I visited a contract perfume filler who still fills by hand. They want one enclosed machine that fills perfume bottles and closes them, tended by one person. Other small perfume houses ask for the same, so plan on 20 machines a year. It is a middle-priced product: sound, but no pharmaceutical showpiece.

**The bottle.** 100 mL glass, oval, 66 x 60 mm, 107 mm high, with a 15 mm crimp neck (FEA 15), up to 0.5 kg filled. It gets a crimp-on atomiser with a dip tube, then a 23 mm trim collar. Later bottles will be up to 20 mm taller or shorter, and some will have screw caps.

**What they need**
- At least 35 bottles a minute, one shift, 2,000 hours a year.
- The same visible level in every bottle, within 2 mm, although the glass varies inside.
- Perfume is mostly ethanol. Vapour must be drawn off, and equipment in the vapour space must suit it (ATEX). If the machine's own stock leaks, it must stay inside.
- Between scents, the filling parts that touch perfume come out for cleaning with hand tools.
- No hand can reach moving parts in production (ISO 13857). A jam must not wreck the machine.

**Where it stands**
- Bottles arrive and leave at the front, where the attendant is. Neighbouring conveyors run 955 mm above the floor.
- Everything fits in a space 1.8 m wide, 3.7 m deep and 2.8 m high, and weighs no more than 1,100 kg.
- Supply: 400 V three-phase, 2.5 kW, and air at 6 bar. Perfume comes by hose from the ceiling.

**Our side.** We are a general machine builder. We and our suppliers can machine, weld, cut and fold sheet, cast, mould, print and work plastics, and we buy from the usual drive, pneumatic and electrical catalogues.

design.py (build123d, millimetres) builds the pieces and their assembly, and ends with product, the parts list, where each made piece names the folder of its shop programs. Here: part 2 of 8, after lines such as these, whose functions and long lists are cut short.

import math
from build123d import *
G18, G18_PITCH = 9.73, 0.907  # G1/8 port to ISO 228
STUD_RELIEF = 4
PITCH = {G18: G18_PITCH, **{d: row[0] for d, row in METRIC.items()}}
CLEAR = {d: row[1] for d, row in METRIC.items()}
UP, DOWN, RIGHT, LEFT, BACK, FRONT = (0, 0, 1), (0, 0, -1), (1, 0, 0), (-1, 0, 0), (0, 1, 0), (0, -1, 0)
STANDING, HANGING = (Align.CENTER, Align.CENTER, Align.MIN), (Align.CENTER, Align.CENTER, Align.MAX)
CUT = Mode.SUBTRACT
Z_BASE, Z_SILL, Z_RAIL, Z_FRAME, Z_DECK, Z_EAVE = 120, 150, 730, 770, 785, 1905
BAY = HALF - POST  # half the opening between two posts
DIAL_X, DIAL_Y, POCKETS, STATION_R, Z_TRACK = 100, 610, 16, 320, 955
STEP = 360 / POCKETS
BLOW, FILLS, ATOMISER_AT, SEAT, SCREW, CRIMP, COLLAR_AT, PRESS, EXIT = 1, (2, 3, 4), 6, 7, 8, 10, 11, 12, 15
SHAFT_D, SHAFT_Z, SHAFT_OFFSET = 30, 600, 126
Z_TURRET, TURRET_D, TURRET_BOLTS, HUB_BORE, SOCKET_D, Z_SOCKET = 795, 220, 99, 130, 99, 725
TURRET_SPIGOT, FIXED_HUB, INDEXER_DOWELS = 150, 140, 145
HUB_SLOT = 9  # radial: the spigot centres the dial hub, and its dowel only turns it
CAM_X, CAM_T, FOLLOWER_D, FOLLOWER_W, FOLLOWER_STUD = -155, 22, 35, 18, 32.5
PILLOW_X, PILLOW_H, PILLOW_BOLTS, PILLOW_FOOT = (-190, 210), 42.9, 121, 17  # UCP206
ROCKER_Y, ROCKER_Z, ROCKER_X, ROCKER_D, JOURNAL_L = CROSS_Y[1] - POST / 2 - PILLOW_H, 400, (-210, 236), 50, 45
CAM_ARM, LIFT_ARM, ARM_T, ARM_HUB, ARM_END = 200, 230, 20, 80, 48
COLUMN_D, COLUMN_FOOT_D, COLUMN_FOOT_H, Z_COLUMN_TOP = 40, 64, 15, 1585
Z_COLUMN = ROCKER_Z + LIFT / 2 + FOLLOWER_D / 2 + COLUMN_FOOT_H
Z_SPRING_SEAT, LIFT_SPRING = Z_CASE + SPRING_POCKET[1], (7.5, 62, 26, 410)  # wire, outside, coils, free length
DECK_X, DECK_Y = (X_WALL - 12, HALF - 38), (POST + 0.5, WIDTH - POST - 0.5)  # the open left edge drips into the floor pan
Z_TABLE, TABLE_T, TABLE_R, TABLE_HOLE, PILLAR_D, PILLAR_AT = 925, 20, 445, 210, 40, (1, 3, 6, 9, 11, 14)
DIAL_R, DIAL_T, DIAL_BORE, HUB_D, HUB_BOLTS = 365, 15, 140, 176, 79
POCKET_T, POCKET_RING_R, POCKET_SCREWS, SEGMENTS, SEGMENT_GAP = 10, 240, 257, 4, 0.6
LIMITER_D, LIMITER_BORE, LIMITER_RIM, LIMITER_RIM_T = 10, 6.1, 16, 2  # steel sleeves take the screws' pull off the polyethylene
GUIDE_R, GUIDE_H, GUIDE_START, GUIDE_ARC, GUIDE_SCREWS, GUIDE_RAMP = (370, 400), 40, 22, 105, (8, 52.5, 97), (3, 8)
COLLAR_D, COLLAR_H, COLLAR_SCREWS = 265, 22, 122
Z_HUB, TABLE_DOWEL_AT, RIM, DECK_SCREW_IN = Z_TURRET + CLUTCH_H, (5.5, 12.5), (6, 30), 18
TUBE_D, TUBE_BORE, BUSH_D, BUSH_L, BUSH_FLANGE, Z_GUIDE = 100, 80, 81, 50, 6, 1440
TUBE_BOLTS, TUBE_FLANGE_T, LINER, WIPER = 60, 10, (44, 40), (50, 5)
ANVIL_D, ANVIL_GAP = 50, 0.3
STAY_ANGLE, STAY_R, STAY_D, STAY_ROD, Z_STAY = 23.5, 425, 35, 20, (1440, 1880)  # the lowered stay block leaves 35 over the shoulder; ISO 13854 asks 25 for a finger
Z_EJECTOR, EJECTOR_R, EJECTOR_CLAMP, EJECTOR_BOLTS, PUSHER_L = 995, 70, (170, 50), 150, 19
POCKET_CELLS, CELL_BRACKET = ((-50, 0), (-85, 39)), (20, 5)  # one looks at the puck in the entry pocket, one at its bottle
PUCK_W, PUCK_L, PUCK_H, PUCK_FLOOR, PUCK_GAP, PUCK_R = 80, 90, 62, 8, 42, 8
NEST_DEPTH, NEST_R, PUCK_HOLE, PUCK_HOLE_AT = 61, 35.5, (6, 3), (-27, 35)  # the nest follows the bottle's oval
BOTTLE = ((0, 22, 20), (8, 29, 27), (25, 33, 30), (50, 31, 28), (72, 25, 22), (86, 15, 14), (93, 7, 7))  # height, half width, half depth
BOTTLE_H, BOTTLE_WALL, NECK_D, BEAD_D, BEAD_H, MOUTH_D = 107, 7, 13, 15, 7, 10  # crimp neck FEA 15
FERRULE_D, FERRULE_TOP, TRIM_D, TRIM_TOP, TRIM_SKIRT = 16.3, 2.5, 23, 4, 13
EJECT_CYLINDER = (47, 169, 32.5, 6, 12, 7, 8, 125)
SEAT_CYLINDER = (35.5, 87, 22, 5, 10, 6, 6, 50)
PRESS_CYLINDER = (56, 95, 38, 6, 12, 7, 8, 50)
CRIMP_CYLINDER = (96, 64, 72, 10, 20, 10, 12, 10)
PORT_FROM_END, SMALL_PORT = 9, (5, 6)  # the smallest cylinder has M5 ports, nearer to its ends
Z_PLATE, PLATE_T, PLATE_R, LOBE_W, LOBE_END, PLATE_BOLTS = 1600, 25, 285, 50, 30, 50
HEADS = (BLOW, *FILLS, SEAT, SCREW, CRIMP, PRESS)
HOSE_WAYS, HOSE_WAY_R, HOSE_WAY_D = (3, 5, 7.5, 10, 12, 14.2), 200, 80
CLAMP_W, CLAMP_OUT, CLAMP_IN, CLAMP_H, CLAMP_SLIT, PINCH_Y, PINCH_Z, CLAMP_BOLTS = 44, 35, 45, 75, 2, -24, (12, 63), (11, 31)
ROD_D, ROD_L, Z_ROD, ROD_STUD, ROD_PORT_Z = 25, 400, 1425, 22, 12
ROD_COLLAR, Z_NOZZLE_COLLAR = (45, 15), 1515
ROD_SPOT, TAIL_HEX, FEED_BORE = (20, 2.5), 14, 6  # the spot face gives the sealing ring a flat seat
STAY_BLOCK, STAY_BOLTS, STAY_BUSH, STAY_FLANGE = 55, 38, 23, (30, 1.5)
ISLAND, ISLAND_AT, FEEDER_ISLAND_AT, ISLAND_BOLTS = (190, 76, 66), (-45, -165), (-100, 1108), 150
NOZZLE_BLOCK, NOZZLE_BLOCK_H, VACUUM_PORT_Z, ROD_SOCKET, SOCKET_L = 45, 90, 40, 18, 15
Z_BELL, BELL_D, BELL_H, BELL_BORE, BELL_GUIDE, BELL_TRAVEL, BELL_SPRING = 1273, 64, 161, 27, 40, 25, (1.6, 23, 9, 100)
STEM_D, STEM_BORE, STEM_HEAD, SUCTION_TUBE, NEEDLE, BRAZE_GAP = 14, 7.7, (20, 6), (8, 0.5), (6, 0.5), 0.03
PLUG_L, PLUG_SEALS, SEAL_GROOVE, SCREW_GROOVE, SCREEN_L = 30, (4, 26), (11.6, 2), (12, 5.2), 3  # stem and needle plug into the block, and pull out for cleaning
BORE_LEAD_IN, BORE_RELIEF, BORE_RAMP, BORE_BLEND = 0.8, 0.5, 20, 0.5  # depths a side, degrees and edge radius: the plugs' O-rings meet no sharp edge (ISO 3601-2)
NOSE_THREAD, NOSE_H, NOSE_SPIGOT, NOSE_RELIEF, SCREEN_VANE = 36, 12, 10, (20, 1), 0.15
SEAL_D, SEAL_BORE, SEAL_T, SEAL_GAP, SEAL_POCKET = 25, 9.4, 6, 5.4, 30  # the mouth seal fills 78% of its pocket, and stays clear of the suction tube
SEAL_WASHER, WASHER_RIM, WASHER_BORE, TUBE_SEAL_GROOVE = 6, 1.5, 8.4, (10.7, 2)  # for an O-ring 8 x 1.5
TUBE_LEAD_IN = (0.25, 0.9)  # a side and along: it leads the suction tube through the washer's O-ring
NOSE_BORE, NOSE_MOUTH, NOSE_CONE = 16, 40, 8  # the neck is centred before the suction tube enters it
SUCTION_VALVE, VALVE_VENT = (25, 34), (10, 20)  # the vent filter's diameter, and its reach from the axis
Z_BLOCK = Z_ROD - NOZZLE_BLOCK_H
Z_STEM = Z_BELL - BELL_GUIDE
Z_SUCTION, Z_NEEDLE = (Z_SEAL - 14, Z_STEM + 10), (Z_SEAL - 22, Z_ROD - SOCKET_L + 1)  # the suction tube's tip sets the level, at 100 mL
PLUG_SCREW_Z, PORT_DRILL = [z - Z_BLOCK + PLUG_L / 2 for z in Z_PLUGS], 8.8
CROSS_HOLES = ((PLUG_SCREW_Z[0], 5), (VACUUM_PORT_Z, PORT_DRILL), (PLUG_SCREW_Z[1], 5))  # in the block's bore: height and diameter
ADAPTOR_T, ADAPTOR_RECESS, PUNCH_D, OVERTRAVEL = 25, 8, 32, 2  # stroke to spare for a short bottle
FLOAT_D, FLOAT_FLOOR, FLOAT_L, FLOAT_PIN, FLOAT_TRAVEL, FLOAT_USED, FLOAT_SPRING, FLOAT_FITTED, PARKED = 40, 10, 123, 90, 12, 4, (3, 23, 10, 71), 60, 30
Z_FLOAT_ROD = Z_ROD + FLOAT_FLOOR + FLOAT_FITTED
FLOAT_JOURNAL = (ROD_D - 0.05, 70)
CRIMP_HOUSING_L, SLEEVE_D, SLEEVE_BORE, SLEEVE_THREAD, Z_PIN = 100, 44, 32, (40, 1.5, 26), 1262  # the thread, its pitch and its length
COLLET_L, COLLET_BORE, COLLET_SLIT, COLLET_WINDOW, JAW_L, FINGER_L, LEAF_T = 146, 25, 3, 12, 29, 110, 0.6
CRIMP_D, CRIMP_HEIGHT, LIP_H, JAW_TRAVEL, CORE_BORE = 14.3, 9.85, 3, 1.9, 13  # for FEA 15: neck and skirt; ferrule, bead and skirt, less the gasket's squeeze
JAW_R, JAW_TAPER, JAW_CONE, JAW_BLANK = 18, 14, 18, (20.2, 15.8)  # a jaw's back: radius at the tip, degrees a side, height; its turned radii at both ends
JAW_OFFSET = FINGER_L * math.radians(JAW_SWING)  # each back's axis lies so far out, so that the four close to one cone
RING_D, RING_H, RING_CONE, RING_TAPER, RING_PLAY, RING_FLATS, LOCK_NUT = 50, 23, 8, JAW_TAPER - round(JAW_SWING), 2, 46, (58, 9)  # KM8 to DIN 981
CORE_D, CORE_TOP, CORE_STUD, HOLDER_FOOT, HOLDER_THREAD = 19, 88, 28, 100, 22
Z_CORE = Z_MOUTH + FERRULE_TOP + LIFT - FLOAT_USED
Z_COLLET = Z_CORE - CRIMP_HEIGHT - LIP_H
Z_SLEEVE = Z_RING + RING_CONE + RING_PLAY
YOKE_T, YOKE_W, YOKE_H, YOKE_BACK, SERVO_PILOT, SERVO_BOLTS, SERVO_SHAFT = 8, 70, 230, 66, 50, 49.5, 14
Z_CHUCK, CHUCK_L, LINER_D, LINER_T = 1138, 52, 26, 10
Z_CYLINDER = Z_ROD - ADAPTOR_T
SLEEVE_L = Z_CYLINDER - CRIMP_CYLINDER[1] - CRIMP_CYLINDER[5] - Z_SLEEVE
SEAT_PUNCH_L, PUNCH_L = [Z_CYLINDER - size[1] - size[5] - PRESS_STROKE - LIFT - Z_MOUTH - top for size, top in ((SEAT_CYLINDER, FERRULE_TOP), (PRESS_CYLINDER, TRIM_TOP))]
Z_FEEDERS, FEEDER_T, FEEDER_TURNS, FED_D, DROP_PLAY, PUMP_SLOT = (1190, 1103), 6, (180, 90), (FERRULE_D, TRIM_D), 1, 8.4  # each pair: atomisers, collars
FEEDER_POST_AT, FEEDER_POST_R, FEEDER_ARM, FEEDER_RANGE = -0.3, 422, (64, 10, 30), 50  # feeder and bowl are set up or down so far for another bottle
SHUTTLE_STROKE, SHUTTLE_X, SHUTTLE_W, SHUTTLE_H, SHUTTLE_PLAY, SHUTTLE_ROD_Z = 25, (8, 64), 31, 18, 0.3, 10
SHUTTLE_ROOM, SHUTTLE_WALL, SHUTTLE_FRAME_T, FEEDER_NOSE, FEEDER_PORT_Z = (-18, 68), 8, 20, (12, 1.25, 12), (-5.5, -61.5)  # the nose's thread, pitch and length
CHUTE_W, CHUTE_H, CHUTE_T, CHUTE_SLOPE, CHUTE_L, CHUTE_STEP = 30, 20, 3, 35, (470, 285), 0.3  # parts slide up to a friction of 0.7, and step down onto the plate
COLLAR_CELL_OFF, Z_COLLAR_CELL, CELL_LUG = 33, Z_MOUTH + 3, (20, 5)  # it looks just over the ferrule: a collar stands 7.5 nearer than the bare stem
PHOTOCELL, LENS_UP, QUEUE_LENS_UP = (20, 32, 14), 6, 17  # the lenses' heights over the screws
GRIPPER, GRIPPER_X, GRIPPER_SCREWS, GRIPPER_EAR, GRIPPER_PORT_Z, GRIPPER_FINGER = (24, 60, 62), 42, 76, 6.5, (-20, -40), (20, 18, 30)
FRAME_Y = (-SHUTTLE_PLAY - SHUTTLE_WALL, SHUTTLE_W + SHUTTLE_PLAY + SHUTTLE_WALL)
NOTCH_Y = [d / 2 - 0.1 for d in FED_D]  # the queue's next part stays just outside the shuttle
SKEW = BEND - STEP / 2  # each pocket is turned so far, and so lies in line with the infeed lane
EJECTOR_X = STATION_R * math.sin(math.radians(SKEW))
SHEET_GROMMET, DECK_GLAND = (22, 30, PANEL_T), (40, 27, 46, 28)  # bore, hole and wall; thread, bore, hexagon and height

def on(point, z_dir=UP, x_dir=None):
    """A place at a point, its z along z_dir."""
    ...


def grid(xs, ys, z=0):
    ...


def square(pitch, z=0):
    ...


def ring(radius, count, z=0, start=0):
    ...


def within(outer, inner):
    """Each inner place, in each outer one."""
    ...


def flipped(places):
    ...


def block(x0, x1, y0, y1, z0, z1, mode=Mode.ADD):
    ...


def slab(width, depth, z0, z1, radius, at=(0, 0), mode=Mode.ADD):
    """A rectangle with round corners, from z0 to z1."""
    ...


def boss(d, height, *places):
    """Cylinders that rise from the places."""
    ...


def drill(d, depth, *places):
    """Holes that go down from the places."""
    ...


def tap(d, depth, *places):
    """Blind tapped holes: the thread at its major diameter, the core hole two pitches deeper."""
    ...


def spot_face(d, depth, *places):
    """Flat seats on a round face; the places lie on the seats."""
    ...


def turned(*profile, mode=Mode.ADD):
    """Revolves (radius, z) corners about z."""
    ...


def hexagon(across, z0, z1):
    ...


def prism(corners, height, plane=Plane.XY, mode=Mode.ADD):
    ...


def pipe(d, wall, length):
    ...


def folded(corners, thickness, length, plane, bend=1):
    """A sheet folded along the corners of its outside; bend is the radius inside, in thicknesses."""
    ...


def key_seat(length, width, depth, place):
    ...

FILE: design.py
def arm(length):
    """A lever along +y, welded to the rocker shaft, with a reamed eye for its roller."""
    lean = math.asin((ARM_HUB - ARM_END) / 2 / length)
    c, s = math.cos(lean), math.sin(lean)
    with BuildPart() as lever:
        with BuildSketch():
            with BuildLine():
                hub = ThreePointArc((-ARM_HUB / 2 * c, ARM_HUB / 2 * s), (0, -ARM_HUB / 2), (ARM_HUB / 2 * c, ARM_HUB / 2 * s))
                eye = ThreePointArc((ARM_END / 2 * c, length + ARM_END / 2 * s), (0, length + ARM_END / 2), (-ARM_END / 2 * c, length + ARM_END / 2 * s))
                Line(hub @ 1, eye @ 0)
                Line(eye @ 1, hub @ 0)
            make_face()
        extrude(amount=ARM_T, dir=UP)
        drill(ROCKER_D + 0.2, ARM_T, Pos(0, 0, ARM_T))
        drill(16, ARM_T, Pos(0, length, ARM_T))
    return lever.part


def make_cam_arm():
    return arm(CAM_ARM)


def make_lift_arm():
    return arm(LIFT_ARM)


def make_cam_follower():
    """Stud cam follower KR35."""
    with BuildPart() as roller:
        turned((0, -FOLLOWER_STUD), (8, -FOLLOWER_STUD), (8, 0), (13, 0), (13, 1), (FOLLOWER_D / 2, 1), (FOLLOWER_D / 2, 1 + FOLLOWER_W), (0, 1 + FOLLOWER_W))
        add(hexagon(8, FOLLOWER_W - 6, FOLLOWER_W + 1), mode=CUT)
    return roller.part


def make_rocker_shaft():
    """Thick between its journals, so that the presses hardly move the head plate."""
    length, r, body = ROCKER_X[1] - ROCKER_X[0], SHAFT_D / 2, ROCKER_D / 2
    end = [(0, 0), (r - 1, 0), (r, 1), (r, JOURNAL_L), (body - 1, JOURNAL_L), (body, JOURNAL_L + 1)]
    with BuildPart() as shaft:
        turned(*end, *[(x, length - z) for x, z in end[::-1]])
    return shaft.part


def make_pillow_block():
    """UCP206: the foot on z = 0, the shaft along y."""
    shaft = on((0, 15.5, PILLOW_H), BACK)
    with BuildPart() as housing:
        slab(165, 48, 0, PILLOW_FOOT, 12)
        prism([(-44, PILLOW_FOOT), (44, PILLOW_FOOT), (41, PILLOW_H), (-41, PILLOW_H)], 31, Plane.XZ.offset(-15.5))
        boss(82, 31, shaft * Pos(0, 0, -31))
        drill(39.9, 31, shaft)
        drill(17, PILLOW_FOOT, *ring(PILLOW_BOLTS / 2, 2, PILLOW_FOOT))
    return housing.part


def make_pillow_ring():
    with BuildPart() as inner:
        turned((SHAFT_D / 2, -15.9), (19.85, -15.9), (19.85, 22.2), (SHAFT_D / 2, 22.2))
        drill(6, 6, on((20, 0, 18.5), RIGHT))
    return inner.part


def make_column():
    length = Z_COLUMN_TOP - Z_COLUMN
    with BuildPart() as column:
        boss(COLUMN_D, length)
        tap(12, 28, Pos(0, 0, length), Rot(180, 0, 0))
    return column.part


def make_column_foot():
    """Rests on the lift arm's roller, and seats the return spring."""
    r = COLUMN_FOOT_D / 2
    with BuildPart() as foot:
        turned(*stud(12, 22), (r, 0), (r, COLUMN_FOOT_H - 1), (r - 1, COLUMN_FOOT_H), (0, COLUMN_FOOT_H))
    return foot.part


def coil(size, length):
    wire, outside, *_ = size
    with BuildPart() as spring:
        boss(outside, length)
        drill(outside - 2 * wire, length, Pos(0, 0, length))
    return spring.part


def make_lift_spring():
    return coil(LIFT_SPRING, Z_SPRING_SEAT - Z_COLUMN)


# ---- Table and dial

def polar(angle, radius=STATION_R, z=0):
    """A place about the dial's axis, its -y pointing outward."""
    return Rot(0, 0, -angle) * Pos(0, -radius, z)


def station(number, z=0, radius=STATION_R):
    return polar(STEP * (number + 0.5), radius, z)


def pocket(number, z=0, out=0):
    """A place on a pocket's own axis."""
    return station(number, z) * Rot(0, 0, -SKEW) * Pos(0, -out)


def make_deck():
    """The origin is on the dial's axis. Screws go in with sealant."""
    t, (x0, x1), (y0, y1) = Z_DECK - Z_FRAME, DECK_X, DECK_Y
    top = lambda *names: [Pos(p.position.X - DIAL_X, p.position.Y - DIAL_Y, t) for name in names for p in AT[name]]
    with BuildPart() as deck:
        slab(x1 - x0, y1 - y0, 0, t, 2, ((x0 + x1) / 2 - DIAL_X, (y0 + y1) / 2 - DIAL_Y))
        drill(TURRET_D + 4, t, Pos(0, 0, t))
        drill(CLEAR[6], t, *top("Deck screw"))
        drill(CLEAR[10], t, *top("Indexer screw"))
        drill(9.98, t, *top("Indexer dowel"))
        drill(5.98, t, *top("Diamond pin"))
        drill(15.98, t, *top("Table dowel"))
        drill(10, t, *top("Pillar"))
        drill(5, t, *top("Deck collar screw", "Trip switch screw"))
        drill(6, t, *top("Deck island screw"))
        drill(8, t, *top("Lane foot screw", "Vacuum pump screw"))
        drill(CLEAR[8], t, *top("Stand screw"))
        drill(DECK_GLAND[0] + 0.4, t, *top("Deck gland"))
    return deck.part


def rim(length):
    """Stands on the frame, covers the joint and is seal-welded to the deck, so that no spill reaches the electrics."""
    with BuildPart() as bar:
        block(-RIM[0] / 2, RIM[0] / 2, 0, RIM[1], 0, length)
    return bar.part


def make_long_rim():
    return rim(BAY - DECK_X[0])


def make_side_rim():
    return rim(2 * BAY)


def make_deck_collar():
    """Keeps spilt perfume out of the indexer."""
    with BuildPart() as collar:
        turned((TURRET_D / 2 + 0.5, 0), (COLLAR_D / 2, 0), (COLLAR_D / 2, COLLAR_H - 2), (COLLAR_D / 2 - 2, COLLAR_H), (TURRET_D / 2 + 0.5, COLLAR_H))
        drill(CLEAR[5], COLLAR_H, *ring(COLLAR_SCREWS, 3, COLLAR_H))
    return collar.part


def make_pillar():
    height, r = Z_TABLE - TABLE_T - Z_DECK, PILLAR_D / 2
    with BuildPart() as pillar:
        turned((CLEAR[10] / 2, 0), (r + 4, 0), (r + 4, 6), (r, 8), (r, height - 1), (r - 1, height), (CLEAR[10] / 2, height))
    return pillar.part


def make_table():
    with BuildPart() as table:
        with BuildSketch() as outline:
            Circle(TABLE_R)
            Circle(TABLE_HOLE, mode=CUT)
            Polygon((-134, -340), (-211, -577), (140, -577), (140, -340), align=None, mode=CUT)  # room for the two lanes
            fillet([v for v in outline.vertices() if -TABLE_R < v.Y < -TABLE_HOLE], 10)
        extrude(amount=-TABLE_T)
        drill(CLEAR[10], TABLE_T, *[station(k) for k in PILLAR_AT], polar(STAY_ANGLE, STAY_R), *[feeder_post(k) for k in FEEDER_STATIONS])
        drill(16.02, TABLE_T, *[station(k) for k in TABLE_DOWEL_AT])
        drill(8, TABLE_T, station(CRIMP), station(PRESS))
        drill(6, TABLE_T, *[polar(GUIDE_START + k * GUIDE_ARC + a, sum(GUIDE_R) / 2) for k in range(3) for a in GUIDE_SCREWS])
    return table.part


def make_outer_guide():
    with BuildPart() as guide:
        with BuildSketch(Plane.YZ):
            with Locations((-sum(GUIDE_R) / 2, GUIDE_H / 2)):
                Rectangle(GUIDE_R[1] - GUIDE_R[0], GUIDE_H)
        revolve(axis=-Axis.Z, revolution_arc=GUIDE_ARC - 0.1)
        ramp = [polar(0, GUIDE_R[0] - 5), polar(GUIDE_RAMP[0], GUIDE_R[0] - 5), polar(GUIDE_RAMP[0], GUIDE_R[0]), polar(0, GUIDE_R[0] + GUIDE_RAMP[1])]
        prism([p.position for p in ramp], GUIDE_H, mode=CUT)  # pushes a puck home in its pocket
        holes = [polar(a, sum(GUIDE_R) / 2, GUIDE_H) for a in GUIDE_SCREWS]
        drill(LIMITER_D + 0.1, GUIDE_H, *holes)
        drill(LIMITER_RIM + 1, GUIDE_H - POCKET_T, *holes)
    return guide.part


def make_anvil():
    """Stands just under the dial, set by shims, and takes the closing loads."""
    height = Z_TRACK - DIAL_T - ANVIL_GAP - Z_TABLE
    with BuildPart() as anvil:
        turned((CLEAR[8] / 2, 0), (ANVIL_D / 2, 0), (ANVIL_D / 2, height - 1), (ANVIL_D / 2 - 1, height), (7.5, height), (7.5, 5), (CLEAR[8] / 2, 5))
    return anvil.part


def make_dial_hub():
    height, r, spigot = Z_TRACK - DIAL_T - Z_HUB, HUB_BORE / 2, DIAL_BORE / 2 - 0.06
    with BuildPart() as hub:
        turned((r + 1, 0), (TURRET_D / 2, 0), (TURRET_D / 2, 15), (HUB_D / 2, 15), (HUB_D / 2, height), (spigot, height), (spigot, height + 7), (spigot - 1, height + 8), (r - 5, height + 8), (r - 5, 6), (r, 6), (r, 1))
        drill(CLEAR[8], 15, *ring(TURRET_BOLTS, 6, 15))
        key_seat(HUB_SLOT, 8.02, 15, *ring(TURRET_BOLTS, 1, 15, 30))
        tap(8, 20, *ring(HUB_BOLTS, 6, height))
        drill(7.98, 12, *ring(HUB_BOLTS, 1, height, 30))
    return hub.part


def pocket_screws(z):
    count = 3 * SEGMENTS
    return [polar(360 * (k + 0.5) / count, POCKET_SCREWS, z) for k in range(count)]


def make_dial():
    with BuildPart() as dial:
        boss(2 * DIAL_R, DIAL_T, Pos(0, 0, -DIAL_T))
        drill(DIAL_BORE, DIAL_T, Pos())
        drill(CLEAR[8], DIAL_T, *ring(HUB_BOLTS, 6))
        drill(8.02, DIAL_T, *ring(HUB_BOLTS, 1, 0, 30))
        drill(6, DIAL_T, *pocket_screws(0))
    return dial.part


def make_pocket_segment():
    """A quarter of the pocket ring, changed with the pucks for another bottle."""
    with BuildPart() as pockets:
        with BuildSketch() as outline:
            Circle(DIAL_R)
            Circle(POCKET_RING_R, mode=CUT)
            with Locations(*[pocket(k, 0, 20) for k in range(POCKETS)]):
                RectangleRounded(PUCK_W + 0.4, PUCK_L + 40.4, PUCK_R - 1, mode=CUT)
            fillet([v for v in outline.vertices() if abs(math.hypot(v.X, v.Y) - DIAL_R) < 0.01 and abs(v.Y) > 0.01], 8)  # leads the puck in
            with Locations((-SEGMENT_GAP / 2, -SEGMENT_GAP / 2)):
                Rectangle(DIAL_R, DIAL_R, align=Align.MAX, mode=Mode.INTERSECT)
        extrude(amount=POCKET_T, dir=UP)
        drill(LIMITER_D + 0.1, POCKET_T, *pocket_screws(POCKET_T)[:3])
    return pockets.part


def make_pocket_sleeve():
    r, rim, bore, top = LIMITER_D / 2, LIMITER_RIM / 2, LIMITER_BORE / 2, POCKET_T + LIMITER_RIM_T
    with BuildPart() as sleeve:
        turned((bore, 0), (r - 0.5, 0), (r, 0.5), (r, POCKET_T), (rim, POCKET_T), (rim, top), (bore, top))
    return sleeve.part


def make_centre_tube():
    length, r, seat, bore, shoulder = Z_GUIDE - Z_SOCKET - BUSH_FLANGE, TUBE_D / 2, SOCKET_D / 2 - 0.02, BUSH_D / 2, Z_TURRET - Z_SOCKET - BUSH_FLANGE
    with BuildPart() as centre:
        turned((bore, 0), (seat - 1, 0), (seat, 2), (seat, shoulder), (r, shoulder), (r, length), (bore, length), (bore, length - BUSH_L - 2), (TUBE_BORE / 2, length - BUSH_L - 2), (TUBE_BORE / 2, BUSH_L + 2), (bore, BUSH_L + 2))
    return centre.part


def make_tube_flange():
    """Screws the centre tube to the indexer's fixed hub."""
    with BuildPart() as flange:
        boss(FIXED_HUB - 2, TUBE_FLANGE_T)
        drill(TUBE_D + 0.2, TUBE_FLANGE_T, Pos(0, 0, TUBE_FLANGE_T))
        drill(CLEAR[6], TUBE_FLANGE_T, *ring(TUBE_BOLTS, 4, TUBE_FLANGE_T))
    return flange.part


def make_column_bush():
    """Pressed into the centre tube; it holds a dry-running liner and a wiper."""
    r, bore, flange, (wiper, deep) = BUSH_D / 2 + 0.03, LINER[0] / 2, SOCKET_D / 2 - 1, WIPER
    with BuildPart() as bush:
        turned((wiper / 2, BUSH_FLANGE), (flange, BUSH_FLANGE), (flange, 0), (r, 0), (r, 2 - BUSH_L), (r - 1, -BUSH_L), (bore, -BUSH_L), (bore, BUSH_FLANGE - deep - 1), (bore + 0.5, BUSH_FLANGE - deep), (wiper / 2, BUSH_FLANGE - deep))
    return bush.part


def make_column_liner():
    return pipe(LINER[0], (LINER[0] - COLUMN_D) / 2 - 0.03, LINER[1])


def make_column_wiper():
    (d, high), lip = WIPER, COLUMN_D / 2
    with BuildPart() as wiper:
        turned((lip + 2, 0), (d / 2, 0), (d / 2, high), (lip, high), (lip, high - 1))
    return wiper.part


def make_stay_post():
    height, r = Z_STAY[0] - Z_TABLE, STAY_D / 2
    with BuildPart() as post:
        boss(STAY_D, height)
        tap(10, 25, Rot(180, 0, 0))
        tap(12, 24, Pos(0, 0, height))
    return post.part


def stud(d, length):
    """The corners of a threaded stud that hangs from z = 0, with its chamfer and relief."""
    root = d / 2 - 0.7 * PITCH[d]
    return (0, -length), (root, -length), (d / 2, d / 2 - root - length), (d / 2, -STUD_RELIEF), (root, -STUD_RELIEF), (root, 0)


def make_stay_rod():
    """Keeps the head plate from turning."""
    height, r = Z_STAY[1] - Z_STAY[0], STAY_ROD / 2
    with BuildPart() as rod:
        turned(*stud(12, 18), (r, 0), (r, height - 2), (r - 1, height), (0, height))
    return rod.part


def make_puck():
    with BuildPart() as puck:
        slab(PUCK_W, PUCK_L, 0, PUCK_FLOOR, PUCK_R)
        with BuildSketch(Plane.XY.offset(PUCK_FLOOR)) as jaws:
            RectangleRounded(PUCK_W, PUCK_L, PUCK_R)
            Rectangle(PUCK_W, PUCK_GAP, mode=CUT)
            with BuildSketch(mode=CUT):
                with Locations((0, NEST_DEPTH / 2 - NEST_R)):
                    Circle(NEST_R)
                with Locations((0, NEST_R - NEST_DEPTH / 2)):
                    Circle(NEST_R, mode=Mode.INTERSECT)
            fillet([v for v in jaws.vertices() if abs(abs(v.Y) - PUCK_GAP / 2) < 0.01], 5)
        extrude(jaws.sketch, PUCK_H - PUCK_FLOOR, dir=UP)
        drill(*PUCK_HOLE, *grid(PUCK_HOLE_AT[:1], (-PUCK_HOLE_AT[1], PUCK_HOLE_AT[1]), PUCK_H))
    return puck.part


def make_bottle():
    oval = lambda z, a, b: Wire([Edge.make_ellipse(a, b - 0.01, Plane.XY.offset(z))])
    shoulder = BOTTLE[-1][0]
    with BuildPart() as bottle:
        add(Solid.make_loft([oval(*row) for row in BOTTLE]))
        boss(NECK_D, BOTTLE_H - shoulder + 2, Pos(0, 0, shoulder - 2))
        boss(BEAD_D, BEAD_H, Pos(0, 0, BOTTLE_H - BEAD_H))
        add(Solid.make_loft([oval(z, a - BOTTLE_WALL, b - BOTTLE_WALL) for z, a, b in BOTTLE[1:-1]]), mode=CUT)
        drill(MOUTH_D, 30, Pos(0, 0, BOTTLE_H))
    return bottle.part


def make_atomiser():
    r = FERRULE_D / 2
    with BuildPart() as atomiser:
        turned((0, -95), (1, -95), (1, -25), (3.5, -22), (3.5, 0), (BEAD_D / 2, 0), (BEAD_D / 2, -BEAD_H), (r, -BEAD_H), (r, FERRULE_TOP), (4, FERRULE_TOP), (4, 10), (6, 10), (6, 22), (5, 23), (0, 23))
    return atomiser.part


def make_trim_collar():
    r, bore = TRIM_D / 2, FERRULE_D / 2
    with BuildPart() as collar:
        turned((bore, -TRIM_SKIRT), (r, -TRIM_SKIRT), (r, TRIM_TOP - 1), (r - 1, TRIM_TOP), (6.5, TRIM_TOP), (6.5, FERRULE_TOP), (bore, FERRULE_TOP))
    return collar.part


def port_size(size):
    return SMALL_PORT if size == SEAT_CYLINDER else (G18, PORT_FROM_END)


def cylinder_ports(size):
    _, from_end = port_size(size)
    return [on((0, size[0] / 2, z), BACK) for z in (from_end, size[1] - from_end)]


def cylinder_bolts(size):
    return flipped(square(size[2])) + square(size[2], size[1])


def cylinder_body(size):
    """The rear face lies on z = 0, the ports face +y."""
    side, length, _, bolt, rod, *_ = size
    with BuildPart() as body:
        slab(side, side, 0, length, side / 10)
        for s in (-1, 1):
            block(s * (side / 2 - 4), s * side / 2, -3, 3, 2 * PORT_FROM_END, length - 2 * PORT_FROM_END, CUT)  # grooves for the reed switches
        drill(bolt, 2 * bolt, *cylinder_bolts(size))
        drill(port_size(size)[0], 7.5, *cylinder_ports(size))
        drill(rod + 0.2, length - 16, Pos(0, 0, length))
    return body.part


def cylinder_rod(size):
    _, length, _, _, rod, out, thread, _ = size
    with BuildPart() as piston:
        boss(rod, length + out - 16, Pos(0, 0, 16))
        drill(thread, 1.75 * thread, Pos(0, 0, length + out))
    return piston.part


def make_ejector_clamp():
    """One half of the clamp on the centre tube;"""
    (wide, high), bolts = EJECTOR_CLAMP, within(on((EJECTOR_X, 0, 0), BACK, RIGHT), square(EJECT_CYLINDER[2]))
    cell = on((POCKET_CELLS[0][0], 0, 0), BACK)
    with BuildPart() as clamp:
        block(-wide / 2, wide / 2, -EJECTOR_R, -1, -high / 2, high / 2)
        drill(TUBE_D, high, Pos(0, 0, high / 2))
        drill(CLEAR[6], EJECTOR_R, *bolts)
        drill(CLEAR[5], EJECTOR_R, cell)
        drill(11, EJECTOR_R - 10, *bolts, cell)
        drill(CLEAR[8], EJECTOR_R, on((EJECTOR_BOLTS / 2, -EJECTOR_R, 0), FRONT))
        drill(14, 40, on((EJECTOR_BOLTS / 2, -EJECTOR_R, 0), FRONT))
        tap(8, 24, on((-EJECTOR_BOLTS / 2, -1, 0), BACK))
    return clamp.part


def make_cell_bracket():
    (wide, thick), (low, high) = CELL_BRACKET, [Vector(at) for at in POCKET_CELLS]
    with BuildPart() as bracket:
        with BuildSketch():
            SlotCenterPoint((low + high) / 2, high, wide)
        extrude(amount=thick, dir=UP)
        drill(CLEAR[5], thick, *[Pos(*at, thick) for at in POCKET_CELLS])
    return bracket.part


def make_pusher():
    with BuildPart() as pusher:
        turned((CLEAR[8] / 2, 0), (18, 0), (18, PUSHER_L - 2), (16, PUSHER_L), (7.5, PUSHER_L), (7.5, 10), (CLEAR[8] / 2, 10))
    return pusher.part


# ---- Head plate and heads

def make_column_hub():
    socket, under = Z_COLUMN_TOP - Z_PLATE, -60
    with BuildPart() as hub:
        turned((COLUMN_D / 2 + 1, under), (35, under), (35, -15), (65, -15), (65, 0), (24.98, 0), (24.98, 9), (24, 10), (CLEAR[12] / 2, 10), (CLEAR[12] / 2, socket), (COLUMN_D / 2 + 0.015, socket), (COLUMN_D / 2 + 0.015, under + 1))
        drill(8, 15, *ring(PLATE_BOLTS, 4))
    return hub.part


def make_head_plate():
    clamps, edge, reach = [station(k, PLATE_T) for k in HEADS], LOBE_W / 2, STATION_R + LOBE_END
    arm_corners = [polar(STAY_ANGLE, r) * Pos(x) for x, r in ((edge, 200), (edge, STAY_R + LOBE_END), (-edge, STAY_R + LOBE_END))] + [station(BLOW, 0, r) * Pos(-edge) for r in (reach, 200)]
    with BuildPart() as plate:
        with BuildSketch() as outline:
            Polygon(*[(p.position.X, p.position.Y) for p in arm_corners[::-1]], align=None)  # one arm carries the blow head and the stay's guide
            fillet(outline.vertices(), 10)
            Circle(PLATE_R)
            with Locations(*[station(k, 0, reach / 2) for k in HEADS if k != BLOW]):
                RectangleRounded(LOBE_W, reach, 10)
            fillet([v for v in outline.vertices() if abs(math.hypot(v.X, v.Y) - PLATE_R) < 0.01 and abs(v.Y) > 0.01], 8)
        extrude(amount=PLATE_T, dir=UP)
        drill(50, PLATE_T, Pos(0, 0, PLATE_T))
        drill(CLEAR[8], PLATE_T, *ring(PLATE_BOLTS, 4, PLATE_T), *within(clamps, grid((-CLAMP_BOLTS[0], CLAMP_BOLTS[0]), CLAMP_BOLTS[1:])))
        drill(ROD_D + 1, PLATE_T, *clamps, polar(STAY_ANGLE, STAY_R, PLATE_T))
        drill(CLEAR[6], PLATE_T, *within(polar(STAY_ANGLE, STAY_R, PLATE_T), ring(STAY_BOLTS / 2 + 2, 2, 0, 90)))
        drill(HOSE_WAY_D, PLATE_T, *[station(k, PLATE_T, HOSE_WAY_R) for k in HOSE_WAYS])
        drill(6, PLATE_T, *within(Pos(*ISLAND_AT, PLATE_T), ring(ISLAND_BOLTS / 2, 2)))
    return plate.part


def make_head_clamp():
    """Holds a head's rod at any height."""
    half = CLAMP_W / 2
    pinches = [on((-half, PINCH_Y, z), LEFT) for z in PINCH_Z]
    with BuildPart() as clamp:
        block(-half, half, -CLAMP_OUT, CLAMP_IN, 0, CLAMP_H)
        drill(ROD_D, CLAMP_H, Pos(0, 0, CLAMP_H))
        block(-CLAMP_SLIT / 2, CLAMP_SLIT / 2, -CLAMP_OUT, 0, 0, CLAMP_H, CUT)
        for z in (CLAMP_H / 3, 2 * CLAMP_H / 3):
            block(-half, half, -CLAMP_OUT, 2 - CLAMP_OUT, z - 1.5, z + 1.5, CUT)
        drill(6, CLAMP_W, *pinches)
        drill(CLEAR[6], half, *pinches)
        drill(11, 6, *pinches)
        tap(8, 20, *flipped(grid((-CLAMP_BOLTS[0], CLAMP_BOLTS[0]), CLAMP_BOLTS[1:])))
    return clamp.part


def make_stay_block():
    with BuildPart() as guide:
        block(-STAY_BLOCK / 2, STAY_BLOCK / 2, -STAY_BLOCK / 2, STAY_BLOCK / 2, -STAY_BLOCK, 0)
        drill(STAY_BUSH, STAY_BLOCK, Pos())
        drill(STAY_FLANGE[0] + 0.5, STAY_FLANGE[1], Pos())  # the head plate shuts the bush's flange in
        tap(6, 18, *ring(STAY_BOLTS / 2 + 2, 2, 0, 90))
    return guide.part


def make_stay_bush():
    bore, (flange, thick) = STAY_ROD / 2 + 0.05, STAY_FLANGE
    with BuildPart() as bush:
        turned((bore, -20), (STAY_BUSH / 2, -20), (STAY_BUSH / 2, 0), (flange / 2, 0), (flange / 2, thick), (bore, thick))
    return bush.part

def make_tool_rod():
    with BuildPart() as rod:
        turned(*stud(12, ROD_STUD), (ROD_D / 2, 0), (ROD_D / 2, ROD_L - 1), (ROD_D / 2 - 1, ROD_L), (0, ROD_L))
    return rod.part


def make_float_rod():
    length, r, (journal, guided) = Z_ROD + ROD_L - Z_FLOAT_ROD, ROD_D / 2, FLOAT_JOURNAL
    with BuildPart() as rod:
        turned((0, 0), (r - 1, 0), (journal / 2, 1), (journal / 2, guided), (r, guided), (r, length - 1), (r - 1, length), (0, length))
        drill(7.98, ROD_D, on((r, 0, Z_ROD + FLOAT_PIN - Z_FLOAT_ROD), RIGHT))
    return rod.part


def make_float_sleeve():
    """Hangs on the rod's cross pin and gives way against its spring, so that the head finds each bottle's height and follows a cap down its thread."""
    r, bore, reamed = FLOAT_D / 2, ROD_D / 2, FLOAT_FLOOR + FLOAT_FITTED - FLOAT_TRAVEL - 4
    with BuildPart() as sleeve:
        turned(*stud(12, ROD_STUD), (r - 1, 0), (r, 1), (r, FLOAT_L - 1), (r - 1, FLOAT_L), (bore, FLOAT_L), (bore, reamed), (ROD_D / 2 - 0.25, reamed), (ROD_D / 2 - 0.25, FLOAT_FLOOR), (0, FLOAT_FLOOR))
        key_seat(FLOAT_TRAVEL + 8, 8.2, FLOAT_D, on((r, 0, FLOAT_PIN - FLOAT_TRAVEL / 2), RIGHT, UP))
    return sleeve.part


def make_float_spring():
    return coil(FLOAT_SPRING, FLOAT_FITTED)


def make_rod_collar():
    """Keeps a head's setting; on top of a clamp it carries the head while the clamp is slack."""
    d, high = ROD_COLLAR
    with BuildPart() as collar:
        boss(d, high)
        drill(ROD_D, high, Pos(0, 0, high))
        block(-0.75, 0.75, 0, d / 2, 0, high, CUT)
        drill(10.5, 10, on((17, 17.5, high / 2), RIGHT))
        boss(10, 6, on((7, 17.5, high / 2), RIGHT))  # its screw
    return collar.part


def make_nozzle_rod():
    """Carries the nozzle block, and feeds the needle from a side port."""
    port, spigot = on((0, ROD_SPOT[1] - ROD_D / 2, ROD_PORT_Z), FRONT), ROD_SOCKET / 2 - 0.05
    with BuildPart() as rod:
        turned((0, 1 - SOCKET_L), (spigot - 0.5, 1 - SOCKET_L), (spigot, 1.5 - SOCKET_L), (spigot, 0), (ROD_D / 2, 0), (ROD_D / 2, ROD_L - 1), (ROD_D / 2 - 1, ROD_L), (0, ROD_L))
        drill(NEEDLE[0] - 2 * NEEDLE[1], SOCKET_L + ROD_PORT_Z, on((0, 0, -SOCKET_L), DOWN))
        spot_face(*ROD_SPOT, port)
        drill(G18, 7.5, port)
        drill(8.8, 13.5, port)
    return rod.part


def plug_bore():
    """Half of the block's bore: a cone leads the O-rings in, and a relief takes them past each cross hole."""
    r, slope = STEM_D / 2, math.tan(math.radians(BORE_RAMP))
    wall = [(r + BORE_LEAD_IN, 0), (r, BORE_LEAD_IN / slope)]
    for z, d in CROSS_HOLES:
        flat, ramp = d / 2 + BORE_RELIEF, BORE_RELIEF / slope
        wall += [(r, z - flat - ramp), (r + BORE_RELIEF, z - flat), (r + BORE_RELIEF, z + flat), (r, z + flat + ramp)]
    with BuildSketch(mode=Mode.PRIVATE) as outline:
        Polygon((0, -1), (STEM_D, -1), (STEM_D, 0), *wall, (r, NOZZLE_BLOCK_H), (0, NOZZLE_BLOCK_H), align=None)
        fillet([v for v in outline.vertices() if 0 < v.X < STEM_D and v.Y < NOZZLE_BLOCK_H], BORE_BLEND)
    return outline.sketch


def make_nozzle_block():
    half = NOZZLE_BLOCK / 2
    port = on((0, -half, VACUUM_PORT_Z), FRONT)
    with BuildPart() as body:
        block(-half, half, -half, half, 0, NOZZLE_BLOCK_H)
        revolve(Plane.XZ * plug_bore(), Axis.Z, mode=CUT)
        drill(ROD_SOCKET, SOCKET_L, Pos(0, 0, NOZZLE_BLOCK_H))
        drill(5, half, *[on((0, half, z), BACK) for z in PLUG_SCREW_Z])
        drill(G18, 9, port)
        drill(PORT_DRILL, half, port)
        for s in (-1, 1):
            key_seat(56, 22, 8, on((s * half, 0, NOZZLE_BLOCK_H / 2), (s, 0, 0), UP))
    return body.part


def plug(z, seals):
    """The corners of a plug that rises from z, with its grooves for the set screw and the O-rings."""
    r, grooves = STEM_D / 2 - 0.05, sorted([(PLUG_L / 2, *SCREW_GROOVE), *[(at, *SEAL_GROOVE) for at in seals]])
    corners = [corner for at, d, wide in grooves for corner in ((r, at - wide / 2), (d / 2, at - wide / 2), (d / 2, at + wide / 2), (r, at + wide / 2))]
    return [(x, z + up) for x, up in (*corners, (r, PLUG_L - 0.5), (r - 0.5, PLUG_L), (0, PLUG_L))]


def make_nozzle_stem():
    """Guides the bell, which rests on its head."""
    (head, thick), plug_z = STEM_HEAD, Z_BLOCK - Z_STEM
    with BuildPart() as stem:
        turned((0, -thick), (head / 2, -thick), (head / 2, 0), (STEM_D / 2 - 0.05, 0), *plug(plug_z, PLUG_SEALS[1:]))
        drill(STEM_BORE, plug_z + PLUG_L + thick, Pos(0, 0, plug_z + PLUG_L))
        drill(SUCTION_TUBE[0] + BRAZE_GAP, Z_SUCTION[1] - Z_STEM + thick, on((0, 0, -thick), DOWN))
    return stem.part


def make_needle_hub():
    """Its two O-rings part perfume and vacuum."""
    with BuildPart() as hub:
        turned((0, 0), (STEM_D / 2 - 0.05, 0), *plug(0, PLUG_SEALS))
        drill(NEEDLE[0] + BRAZE_GAP, PLUG_L, Pos(0, 0, PLUG_L))
    return hub.part


def o_ring(bore, cord):
    with BuildPart() as seal:
        Torus((bore + cord) / 2, cord / 2)
    return seal.part


def make_drip_screen():
    """A thin cross parts the needle's mouth into four cells, which stay full when the head lifts."""
    d = NEEDLE[0] - 2 * NEEDLE[1] - BRAZE_GAP
    with BuildPart() as screen:
        add(pipe(d, SCREEN_VANE, SCREEN_L))
        with Locations(*ring(0, 4)[:2]):
            Box(d - SCREEN_VANE, SCREEN_VANE, SCREEN_L, align=STANDING)
    return screen.part


def make_suction_tube():
    (d, wall), (side, along), length = SUCTION_TUBE, TUBE_LEAD_IN, Z_SUCTION[1] - Z_SUCTION[0]
    with BuildPart() as suction:
        turned((d / 2 - wall, 0), (d / 2 - side, 0), (d / 2, along), (d / 2, length), (d / 2 - wall, length))
    return suction.part


def make_needle():
    return pipe(*NEEDLE, Z_NEEDLE[1] - Z_NEEDLE[0])


def make_bell():
    """Slides on the stem; its neck guides the spring and ends the travel."""
    r, bore, neck = BELL_D / 2, STEM_D / 2, Z_BLOCK - Z_BELL - BELL_TRAVEL
    seat, thread = NOSE_SPIGOT + SEAL_GAP + SEAL_WASHER - BELL_H, NOSE_SPIGOT - BELL_H
    with BuildPart() as bell:
        turned((bore, neck), (9.5, neck), (9.5, 0), (r - 4, 0), (r - 3, -1), (r - 3, -BELL_GUIDE), (r, -BELL_GUIDE - 3), (r, 1 - BELL_H), (r - 1, -BELL_H),
               (NOSE_THREAD / 2, -BELL_H), (NOSE_THREAD / 2, thread), (SEAL_POCKET / 2, thread), (SEAL_POCKET / 2, seat), (BELL_BORE / 2, seat), (BELL_BORE / 2, -BELL_GUIDE), (bore, -BELL_GUIDE))
    return bell.part


def make_bell_nose():
    """Centres the bottle's neck, and holds the seal by its rim."""
    r, root = NOSE_THREAD / 2, NOSE_THREAD / 2 - 1.1
    with BuildPart() as nose:
        turned((NOSE_BORE / 2, -NOSE_SPIGOT), (root, -NOSE_SPIGOT), (root, -7), (r, -6), (r, -2), (root, -2), (root, 0), (BELL_D / 2 - 2, 0), (BELL_D / 2 - 2, NOSE_H - 1), (BELL_D / 2 - 3, NOSE_H),
               (NOSE_MOUTH / 2, NOSE_H), (NOSE_BORE / 2, NOSE_H - NOSE_CONE))
        drill(*NOSE_RELIEF, on((0, 0, -NOSE_SPIGOT), DOWN))
    return nose.part


def make_mouth_seal():
    """Seals on the bottle's mouth only."""
    return pipe(SEAL_D, (SEAL_D - SEAL_BORE) / 2, SEAL_T)


def make_seal_washer():
    """Backs and centres the mouth seal, and carries the O-ring that slides on the suction tube."""
    r, rim, bore, (groove, wide), middle = SEAL_POCKET / 2 - 0.1, SEAL_D / 2 + 0.2, WASHER_BORE / 2, TUBE_SEAL_GROOVE, SEAL_WASHER / 2
    with BuildPart() as washer:
        turned((bore, 0), (rim, 0), (rim, -WASHER_RIM), (r, -WASHER_RIM), (r, SEAL_WASHER - 0.5), (r - 0.5, SEAL_WASHER), (bore, SEAL_WASHER))
        drill(groove, wide, Pos(0, 0, middle + wide / 2))
    return washer.part


def flat_ring(bore, outside, thick):
    return pipe(outside, (outside - bore) / 2, thick)


def make_suction_valve():
    """In line; it draws only while a bottle is under the seal. Switched off, it vents the bottle, which so stays in its puck when the head lifts."""
    d, length = SUCTION_VALVE
    with BuildPart() as valve:
        add(fitting(G18, 17, 8, 5))
        boss(d, length, Pos(0, 0, 6))
        boss(*VALVE_VENT, on((0, 0, length / 2), RIGHT))
        boss(8, 20, Pos(0, 0, length))
        drill(5, 14, Pos(0, 0, length + 20))
    return valve.part


def make_dust_filter():
    with BuildPart() as cartridge:
        add(fitting(G18, 17, 8, 5))
        boss(22, 32, Pos(0, 0, 6))
    return cartridge.part


def make_bell_spring():
    return coil(BELL_SPRING, Z_BLOCK - Z_BELL)


def adaptor(size):
    side, _, bolts, bolt, *_ = size
    with BuildPart() as plate:
        slab(side, side, 0, ADAPTOR_T, side / 10)
        drill(12, ADAPTOR_T, Pos(0, 0, ADAPTOR_T))
        drill(CLEAR[bolt], ADAPTOR_T, *square(bolts, ADAPTOR_T))
        if size == SEAT_CYLINDER:
            drill(10, ADAPTOR_RECESS, *square(bolts, ADAPTOR_T))  # the heads lie under the rod
    return plate.part


def make_seat_adaptor():
    return adaptor(SEAT_CYLINDER)


def make_press_adaptor():
    return adaptor(PRESS_CYLINDER)


def make_crimp_adaptor():
    return adaptor(CRIMP_CYLINDER)


def punch(length, thread):
    """Hollow, so that it bears on the ferrule or collar and spares the push button."""
    r, hole = PUNCH_D / 2, CLEAR[thread] / 2
    with BuildPart() as tool:
        turned((hole, 0), (r, 0), (r, length - 4), (r - 3, length), (7.5, length), (7, length - 0.5), (7, 20), (hole, 20))
    return tool.part


def make_seat_punch():
    return punch(SEAT_PUNCH_L, SEAT_CYLINDER[6])


def make_punch():
    return punch(PUNCH_L, PRESS_CYLINDER[6])


def make_crimp_housing():
    pin = Z_PIN - Z_CYLINDER + CRIMP_CYLINDER[1]
    with BuildPart() as housing:
        turned((SLEEVE_D / 2, 0), (62, 0), (62, -12), (30, -12), (30, 4 - CRIMP_HOUSING_L), (26, -CRIMP_HOUSING_L), (SLEEVE_D / 2, -CRIMP_HOUSING_L))
        drill(CLEAR[10], 12, *square(CRIMP_CYLINDER[2]))
        drill(7.98, 60, on((30, 0, pin), RIGHT))
    return housing.part


def make_crimp_sleeve():
    """Screwed to the piston rod, it carries the closing ring. The stud points down here, and up in the machine."""
    top, stroke, (thread, pitch, threaded) = Z_SLEEVE + SLEEVE_L, CRIMP_CYLINDER[7], SLEEVE_THREAD
    length, r, bore, root = SLEEVE_L, SLEEVE_D / 2 - 0.03, SLEEVE_BORE / 2, thread / 2 - 0.7 * pitch
    ceiling, shoulder = top - Z_COLLET - COLLET_L - stroke - 2, length - threaded
    with BuildPart() as sleeve:
        turned(*stud(12, 18), (r - 1, 0), (r, 1), (r, shoulder - 1), (r - 1, shoulder), (root, shoulder), (root, shoulder + STUD_RELIEF), (thread / 2, shoulder + STUD_RELIEF), (thread / 2, length - 1), (thread / 2 - 1, length),
               (bore + 0.5, length), (bore, length - 2), (bore, ceiling), (0, ceiling))
        key_seat(stroke + 8.4, 8.4, SLEEVE_D, on((SLEEVE_D / 2, 0, top - Z_PIN - stroke / 2), RIGHT, UP))
    return sleeve.part


def make_closing_ring():
    """Its cone bears on the whole of each jaw's back. A turn on the sleeve sets the crimp's diameter by 0.7, and takes up wear."""
    r, thread, throat = RING_D / 2, SLEEVE_THREAD[0] / 2, JAW_R - RING_CONE * math.tan(math.radians(RING_TAPER))
    with BuildPart() as closer:
        turned((JAW_R, 0), (r - 3, 0), (r, 3), (r, RING_H), (thread, RING_H), (thread, RING_CONE), (throat, RING_CONE))
        for s in (-1, 1):
            block(s * RING_FLATS / 2, s * r, -r, r, 0, RING_CONE, CUT)
    return closer.part


def make_ring_nut():
    d, high = LOCK_NUT
    with BuildPart() as nut:
        boss(d, high)
        drill(SLEEVE_THREAD[0], high, Pos(0, 0, high))
        with Locations(*ring(d / 2, 4)):
            Box(5, 6, high, align=STANDING, mode=CUT)
    return nut.part


def collet_blank():
    """The collet as it is turned."""
    r, bore, (tip, heel) = SLEEVE_BORE / 2 - 0.1, COLLET_BORE / 2, JAW_BLANK
    with BuildPart() as blank:
        turned((8, 2), (10, 0), (tip, 0), (tip, 1), (heel, JAW_CONE), (bore + LEAF_T, JAW_L), (bore + LEAF_T, COLLET_L - 27), (r, COLLET_L - 24), (r, COLLET_L), (bore, COLLET_L), (bore, LIP_H), (8, LIP_H))
    return blank.part


def make_collet():
    """Four jaws on springy leaves. The closing ring ends its stroke right behind their lips, which close to one circle under the bottle's bead."""
    with BuildPart() as collet:
        add(collet_blank())
        with BuildPart(mode=Mode.INTERSECT):
            boss(SLEEVE_D, COLLET_L, Pos(0, 0, JAW_CONE))
            with Locations(*ring(JAW_OFFSET, 4, 0, 45)):
                Cone(JAW_R, JAW_R - JAW_CONE * math.tan(math.radians(JAW_TAPER)), JAW_CONE, align=STANDING)
        drill(CRIMP_D, LIP_H, *ring(JAW_TRAVEL, 4, LIP_H, 45))
        window = FINGER_L + COLLET_WINDOW / 2 - JAW_L
        for turn in ring(0, 4)[:2]:
            key_seat(window, COLLET_WINDOW, 40, turn * on((20, 0, JAW_L + window / 2), RIGHT, UP))
            with Locations(turn):
                Box(40, COLLET_SLIT, JAW_L + COLLET_WINDOW / 2, align=STANDING, mode=CUT)
        drill(8.02, SLEEVE_BORE, on((SLEEVE_BORE / 2, 0, Z_PIN - Z_COLLET), RIGHT))
    return collet.part


def make_crimp_core():
    """Finds the push button with its cone, and holds the atomiser down on its gasket while the collet closes. Its stud sets the crimp's height; it points down here, and up in the machine."""
    length, r, bore = CORE_TOP + Z_COLLET - Z_CORE, CORE_D / 2, CORE_BORE / 2
    with BuildPart() as core:
        turned(*stud(12, CORE_STUD), (r, 0), (r, length), (bore + 1, length), (bore, length - 3), (bore, length - 26), (0, length - 26))
    return core.part


def make_core_holder():
    """Hangs on the cross pin, inside the collet; the core is screwed into it and locked by a nut."""
    r = COLLET_BORE / 2 - 0.05
    with BuildPart() as holder:
        turned((0, HOLDER_FOOT), (CORE_D / 2, HOLDER_FOOT), (CORE_D / 2, COLLET_L - 24), (r, COLLET_L - 22), (r, COLLET_L), (0, COLLET_L))
        tap(12, HOLDER_THREAD, on((0, 0, HOLDER_FOOT), DOWN))
        drill(8.02, COLLET_BORE, on((COLLET_BORE / 2, 0, Z_PIN - Z_COLLET), RIGHT))
    return holder.part


def make_spindle_yoke():
    """The origin is on the spindle's axis, on the yoke's top."""
    with BuildPart() as yoke:
        folded([(-YOKE_W / 2, -YOKE_H), (YOKE_BACK, -YOKE_H), (YOKE_BACK, 0), (-YOKE_W / 2, 0)], YOKE_T, YOKE_W, Plane.YZ.offset(-YOKE_W / 2), 2)
        drill(CLEAR[12], YOKE_T, Pos())
        drill(SERVO_PILOT + 0.3, YOKE_T, Pos(0, 0, YOKE_T - YOKE_H))
        drill(CLEAR[5], YOKE_T, *square(SERVO_BOLTS, YOKE_T - YOKE_H))
    return yoke.part


def make_spindle_motor():
    """The gearhead's face lies on z = 0, the shaft points down."""
    with BuildPart() as motor:
        slab(60, 60, 0, 70, 5)
        slab(60, 60, 70, 175, 12)
        boss(SERVO_PILOT, 3, Pos(0, 0, -3))
        block(-46, -30, -12, 12, 125, 165)  # plug
        drill(SERVO_SHAFT + 0.1, 33, on((0, 0, -3), DOWN))
        drill(30.2, 10.2, on((0, 0, 19.9), DOWN))
        drill(5, 12, *flipped(square(SERVO_BOLTS)))
    return motor.part


def make_spindle_shaft():
    with BuildPart() as shaft:
        boss(SERVO_SHAFT - 0.02, 60, Pos(0, 0, -30))
        boss(30, 10, Pos(0, 0, 20))
        block(-7, 7, -7, -6, -30, -8, CUT)
    return shaft.part


def make_chuck():
    with BuildPart() as chuck:
        turned((LINER_D / 2, 0), (20, 0), (20, 25), (16, 30), (16, CHUCK_L), (SERVO_SHAFT / 2, CHUCK_L), (SERVO_SHAFT / 2, LINER_T), (LINER_D / 2, LINER_T))
        drill(6, 10, on((0, -16, CHUCK_L - 10), FRONT))
    return chuck.part


def make_chuck_liner():
    """Its cone is pressed onto the closure's rim, and turns it."""
    with BuildPart() as liner:
        turned((12, 0), (LINER_D / 2, 0), (LINER_D / 2, LINER_T), (7, LINER_T), (7, 5))
    return liner.part


def make_valve_island():
    length, depth, height = ISLAND
    with BuildPart() as island:
        slab(length, depth, 0, 30, 3)
        with Locations(*grid([19 * k - 47.5 for k in range(6)], [0], 30)):
            Box(18, depth, height - 30, align=STANDING)
        drill(CLEAR[6], 30, *ring(ISLAND_BOLTS / 2, 2, 30))
    return island.part


def fitting(thread, across, hose, bore, length=None):
    """A hexagon on a threaded spigot, with a nose for the hose."""
    length = length or 0.65 * thread
    with BuildPart() as body:
        boss(thread, length, Pos(0, 0, -length))
        add(hexagon(across, 0, 6))
        boss(hose, 14, Pos(0, 0, 6))
        drill(bore, 40, Pos(0, 0, 20))
    return body.part


# ---- Feeders; the shuttle's face lies on y = 0, the hole at x = 0 and the plate's top on z = 0

def feeder_post(number, z=0):
    return station(number + FEEDER_POST_AT, z, FEEDER_POST_R)


def post_bar(k):
    """The feeder's clamp slides on it."""
    with BuildPart() as post:
        boss(ROD_D, Z_FEEDERS[k] + FEEDER_RANGE - Z_TABLE)
        tap(10, 25, Rot(180, 0, 0))
    return post.part


def make_atomiser_post():
    return post_bar(0)


def make_collar_post():
    return post_bar(1)


def feeder_plate(k):
    """The floor under the shuttle, with an arm to the clamp on its post."""
    local, (x, y, arm_w), end = FEEDERS[k].inverse(), FEEDER_ARM, SHUTTLE_ROOM[1] + FEEDER_NOSE[2]
    post, start = local * DIAL * feeder_post(FEEDER_STATIONS[k], Z_FEEDERS[k]) * Rot(0, 0, -90), SHUTTLE_ROOM[0] - SHUTTLE_WALL
    ears = within(local * GRIPPER_TOP, ring(GRIPPER_SCREWS / 2, 2, FEEDER_T, 90))
    with BuildPart() as plate:
        with BuildSketch():
            with Locations(((start + end) / 2, sum(FRAME_Y) / 2)):
                RectangleRounded(end - start, FRAME_Y[1] - FRAME_Y[0], 3)
            SlotCenterPoint((post.position + (x, y)) / 2, post.position, arm_w)
            with Locations(post * Pos(0, (CLAMP_IN - CLAMP_OUT) / 2)):
                RectangleRounded(CLAMP_W, CLAMP_IN + CLAMP_OUT, 6)
            if k == 0:
                SlotCenterPoint((ears[0].position + (x, y)) / 2, ears[0].position, arm_w)
            else:
                with Locations((0, (local * COLLAR_CELL).position.Y)):
                    RectangleRounded(CELL_LUG[0] + 6, 2 * CELL_LUG[1] + 6, 3)
                    Rectangle(CELL_LUG[0] + 6, COLLAR_CELL_OFF, align=(Align.CENTER, Align.MAX))
        extrude(amount=-FEEDER_T)
        drill(FED_D[k] + DROP_PLAY, FEEDER_T, Pos(0, NOTCH_Y[k]))
        drill(ROD_D + 1, FEEDER_T, post)
        drill(CLEAR[8], FEEDER_T, *within(post, grid((-CLAMP_BOLTS[0], CLAMP_BOLTS[0]), CLAMP_BOLTS[1:])))
        if k == 0:  # an atomiser hangs by its ferrule, with its pump in a slot
            key_seat(SHUTTLE_STROKE + PUMP_SLOT, PUMP_SLOT, FEEDER_T, Pos(SHUTTLE_STROKE / 2, NOTCH_Y[k]))
            block(SHUTTLE_STROKE - PUMP_SLOT / 2, SHUTTLE_STROKE + PUMP_SLOT / 2, FRAME_Y[0], NOTCH_Y[k], -FEEDER_T, 0, CUT)
            drill(5, FEEDER_T, *ears)
    return plate.part


def make_atomiser_plate():
    return feeder_plate(0)


def make_collar_plate():
    return feeder_plate(1)


def make_cell_lug():
    """Welded under the collar plate; and y is up."""
    wide, thick = CELL_LUG
    with BuildPart() as lug:
        block(-wide / 2, wide / 2, -wide / 2, Z_FEEDERS[1] - FEEDER_T - Z_COLLAR_CELL + LENS_UP, -thick, 0)
        fillet(lug.edges().filter_by(Axis.Z).group_by(Axis.Y)[0], 4)
        drill(CLEAR[5], thick, Pos())
    return lug.part


def make_shuttle_frame():
    """Guides the shuttle and carries its cylinder; the chute is welded to its mouth."""
    (x0, x1), (y0, y1), (thread, _, end), gap = SHUTTLE_ROOM, FRAME_Y, FEEDER_NOSE, (TRIM_D + DROP_PLAY) / 2
    with BuildPart() as frame:
        slab(x1 + end - x0 + SHUTTLE_WALL, y1 - y0, 0, SHUTTLE_FRAME_T, 3, ((x0 - SHUTTLE_WALL + x1 + end) / 2, (y0 + y1) / 2))
        slab(x1 - x0, SHUTTLE_W + 2 * SHUTTLE_PLAY, 0, SHUTTLE_FRAME_T, 1, ((x0 + x1) / 2, SHUTTLE_W / 2), CUT)
        prism([(SHUTTLE_STROKE + x, y) for x, y in ((-CHUTE_W / 2, y0), (CHUTE_W / 2, y0), (gap, -SHUTTLE_PLAY), (-gap, -SHUTTLE_PLAY))], SHUTTLE_FRAME_T, mode=CUT)
        drill(thread, end, on((x1 + end, SHUTTLE_W / 2, SHUTTLE_ROD_Z), RIGHT))
    return frame.part
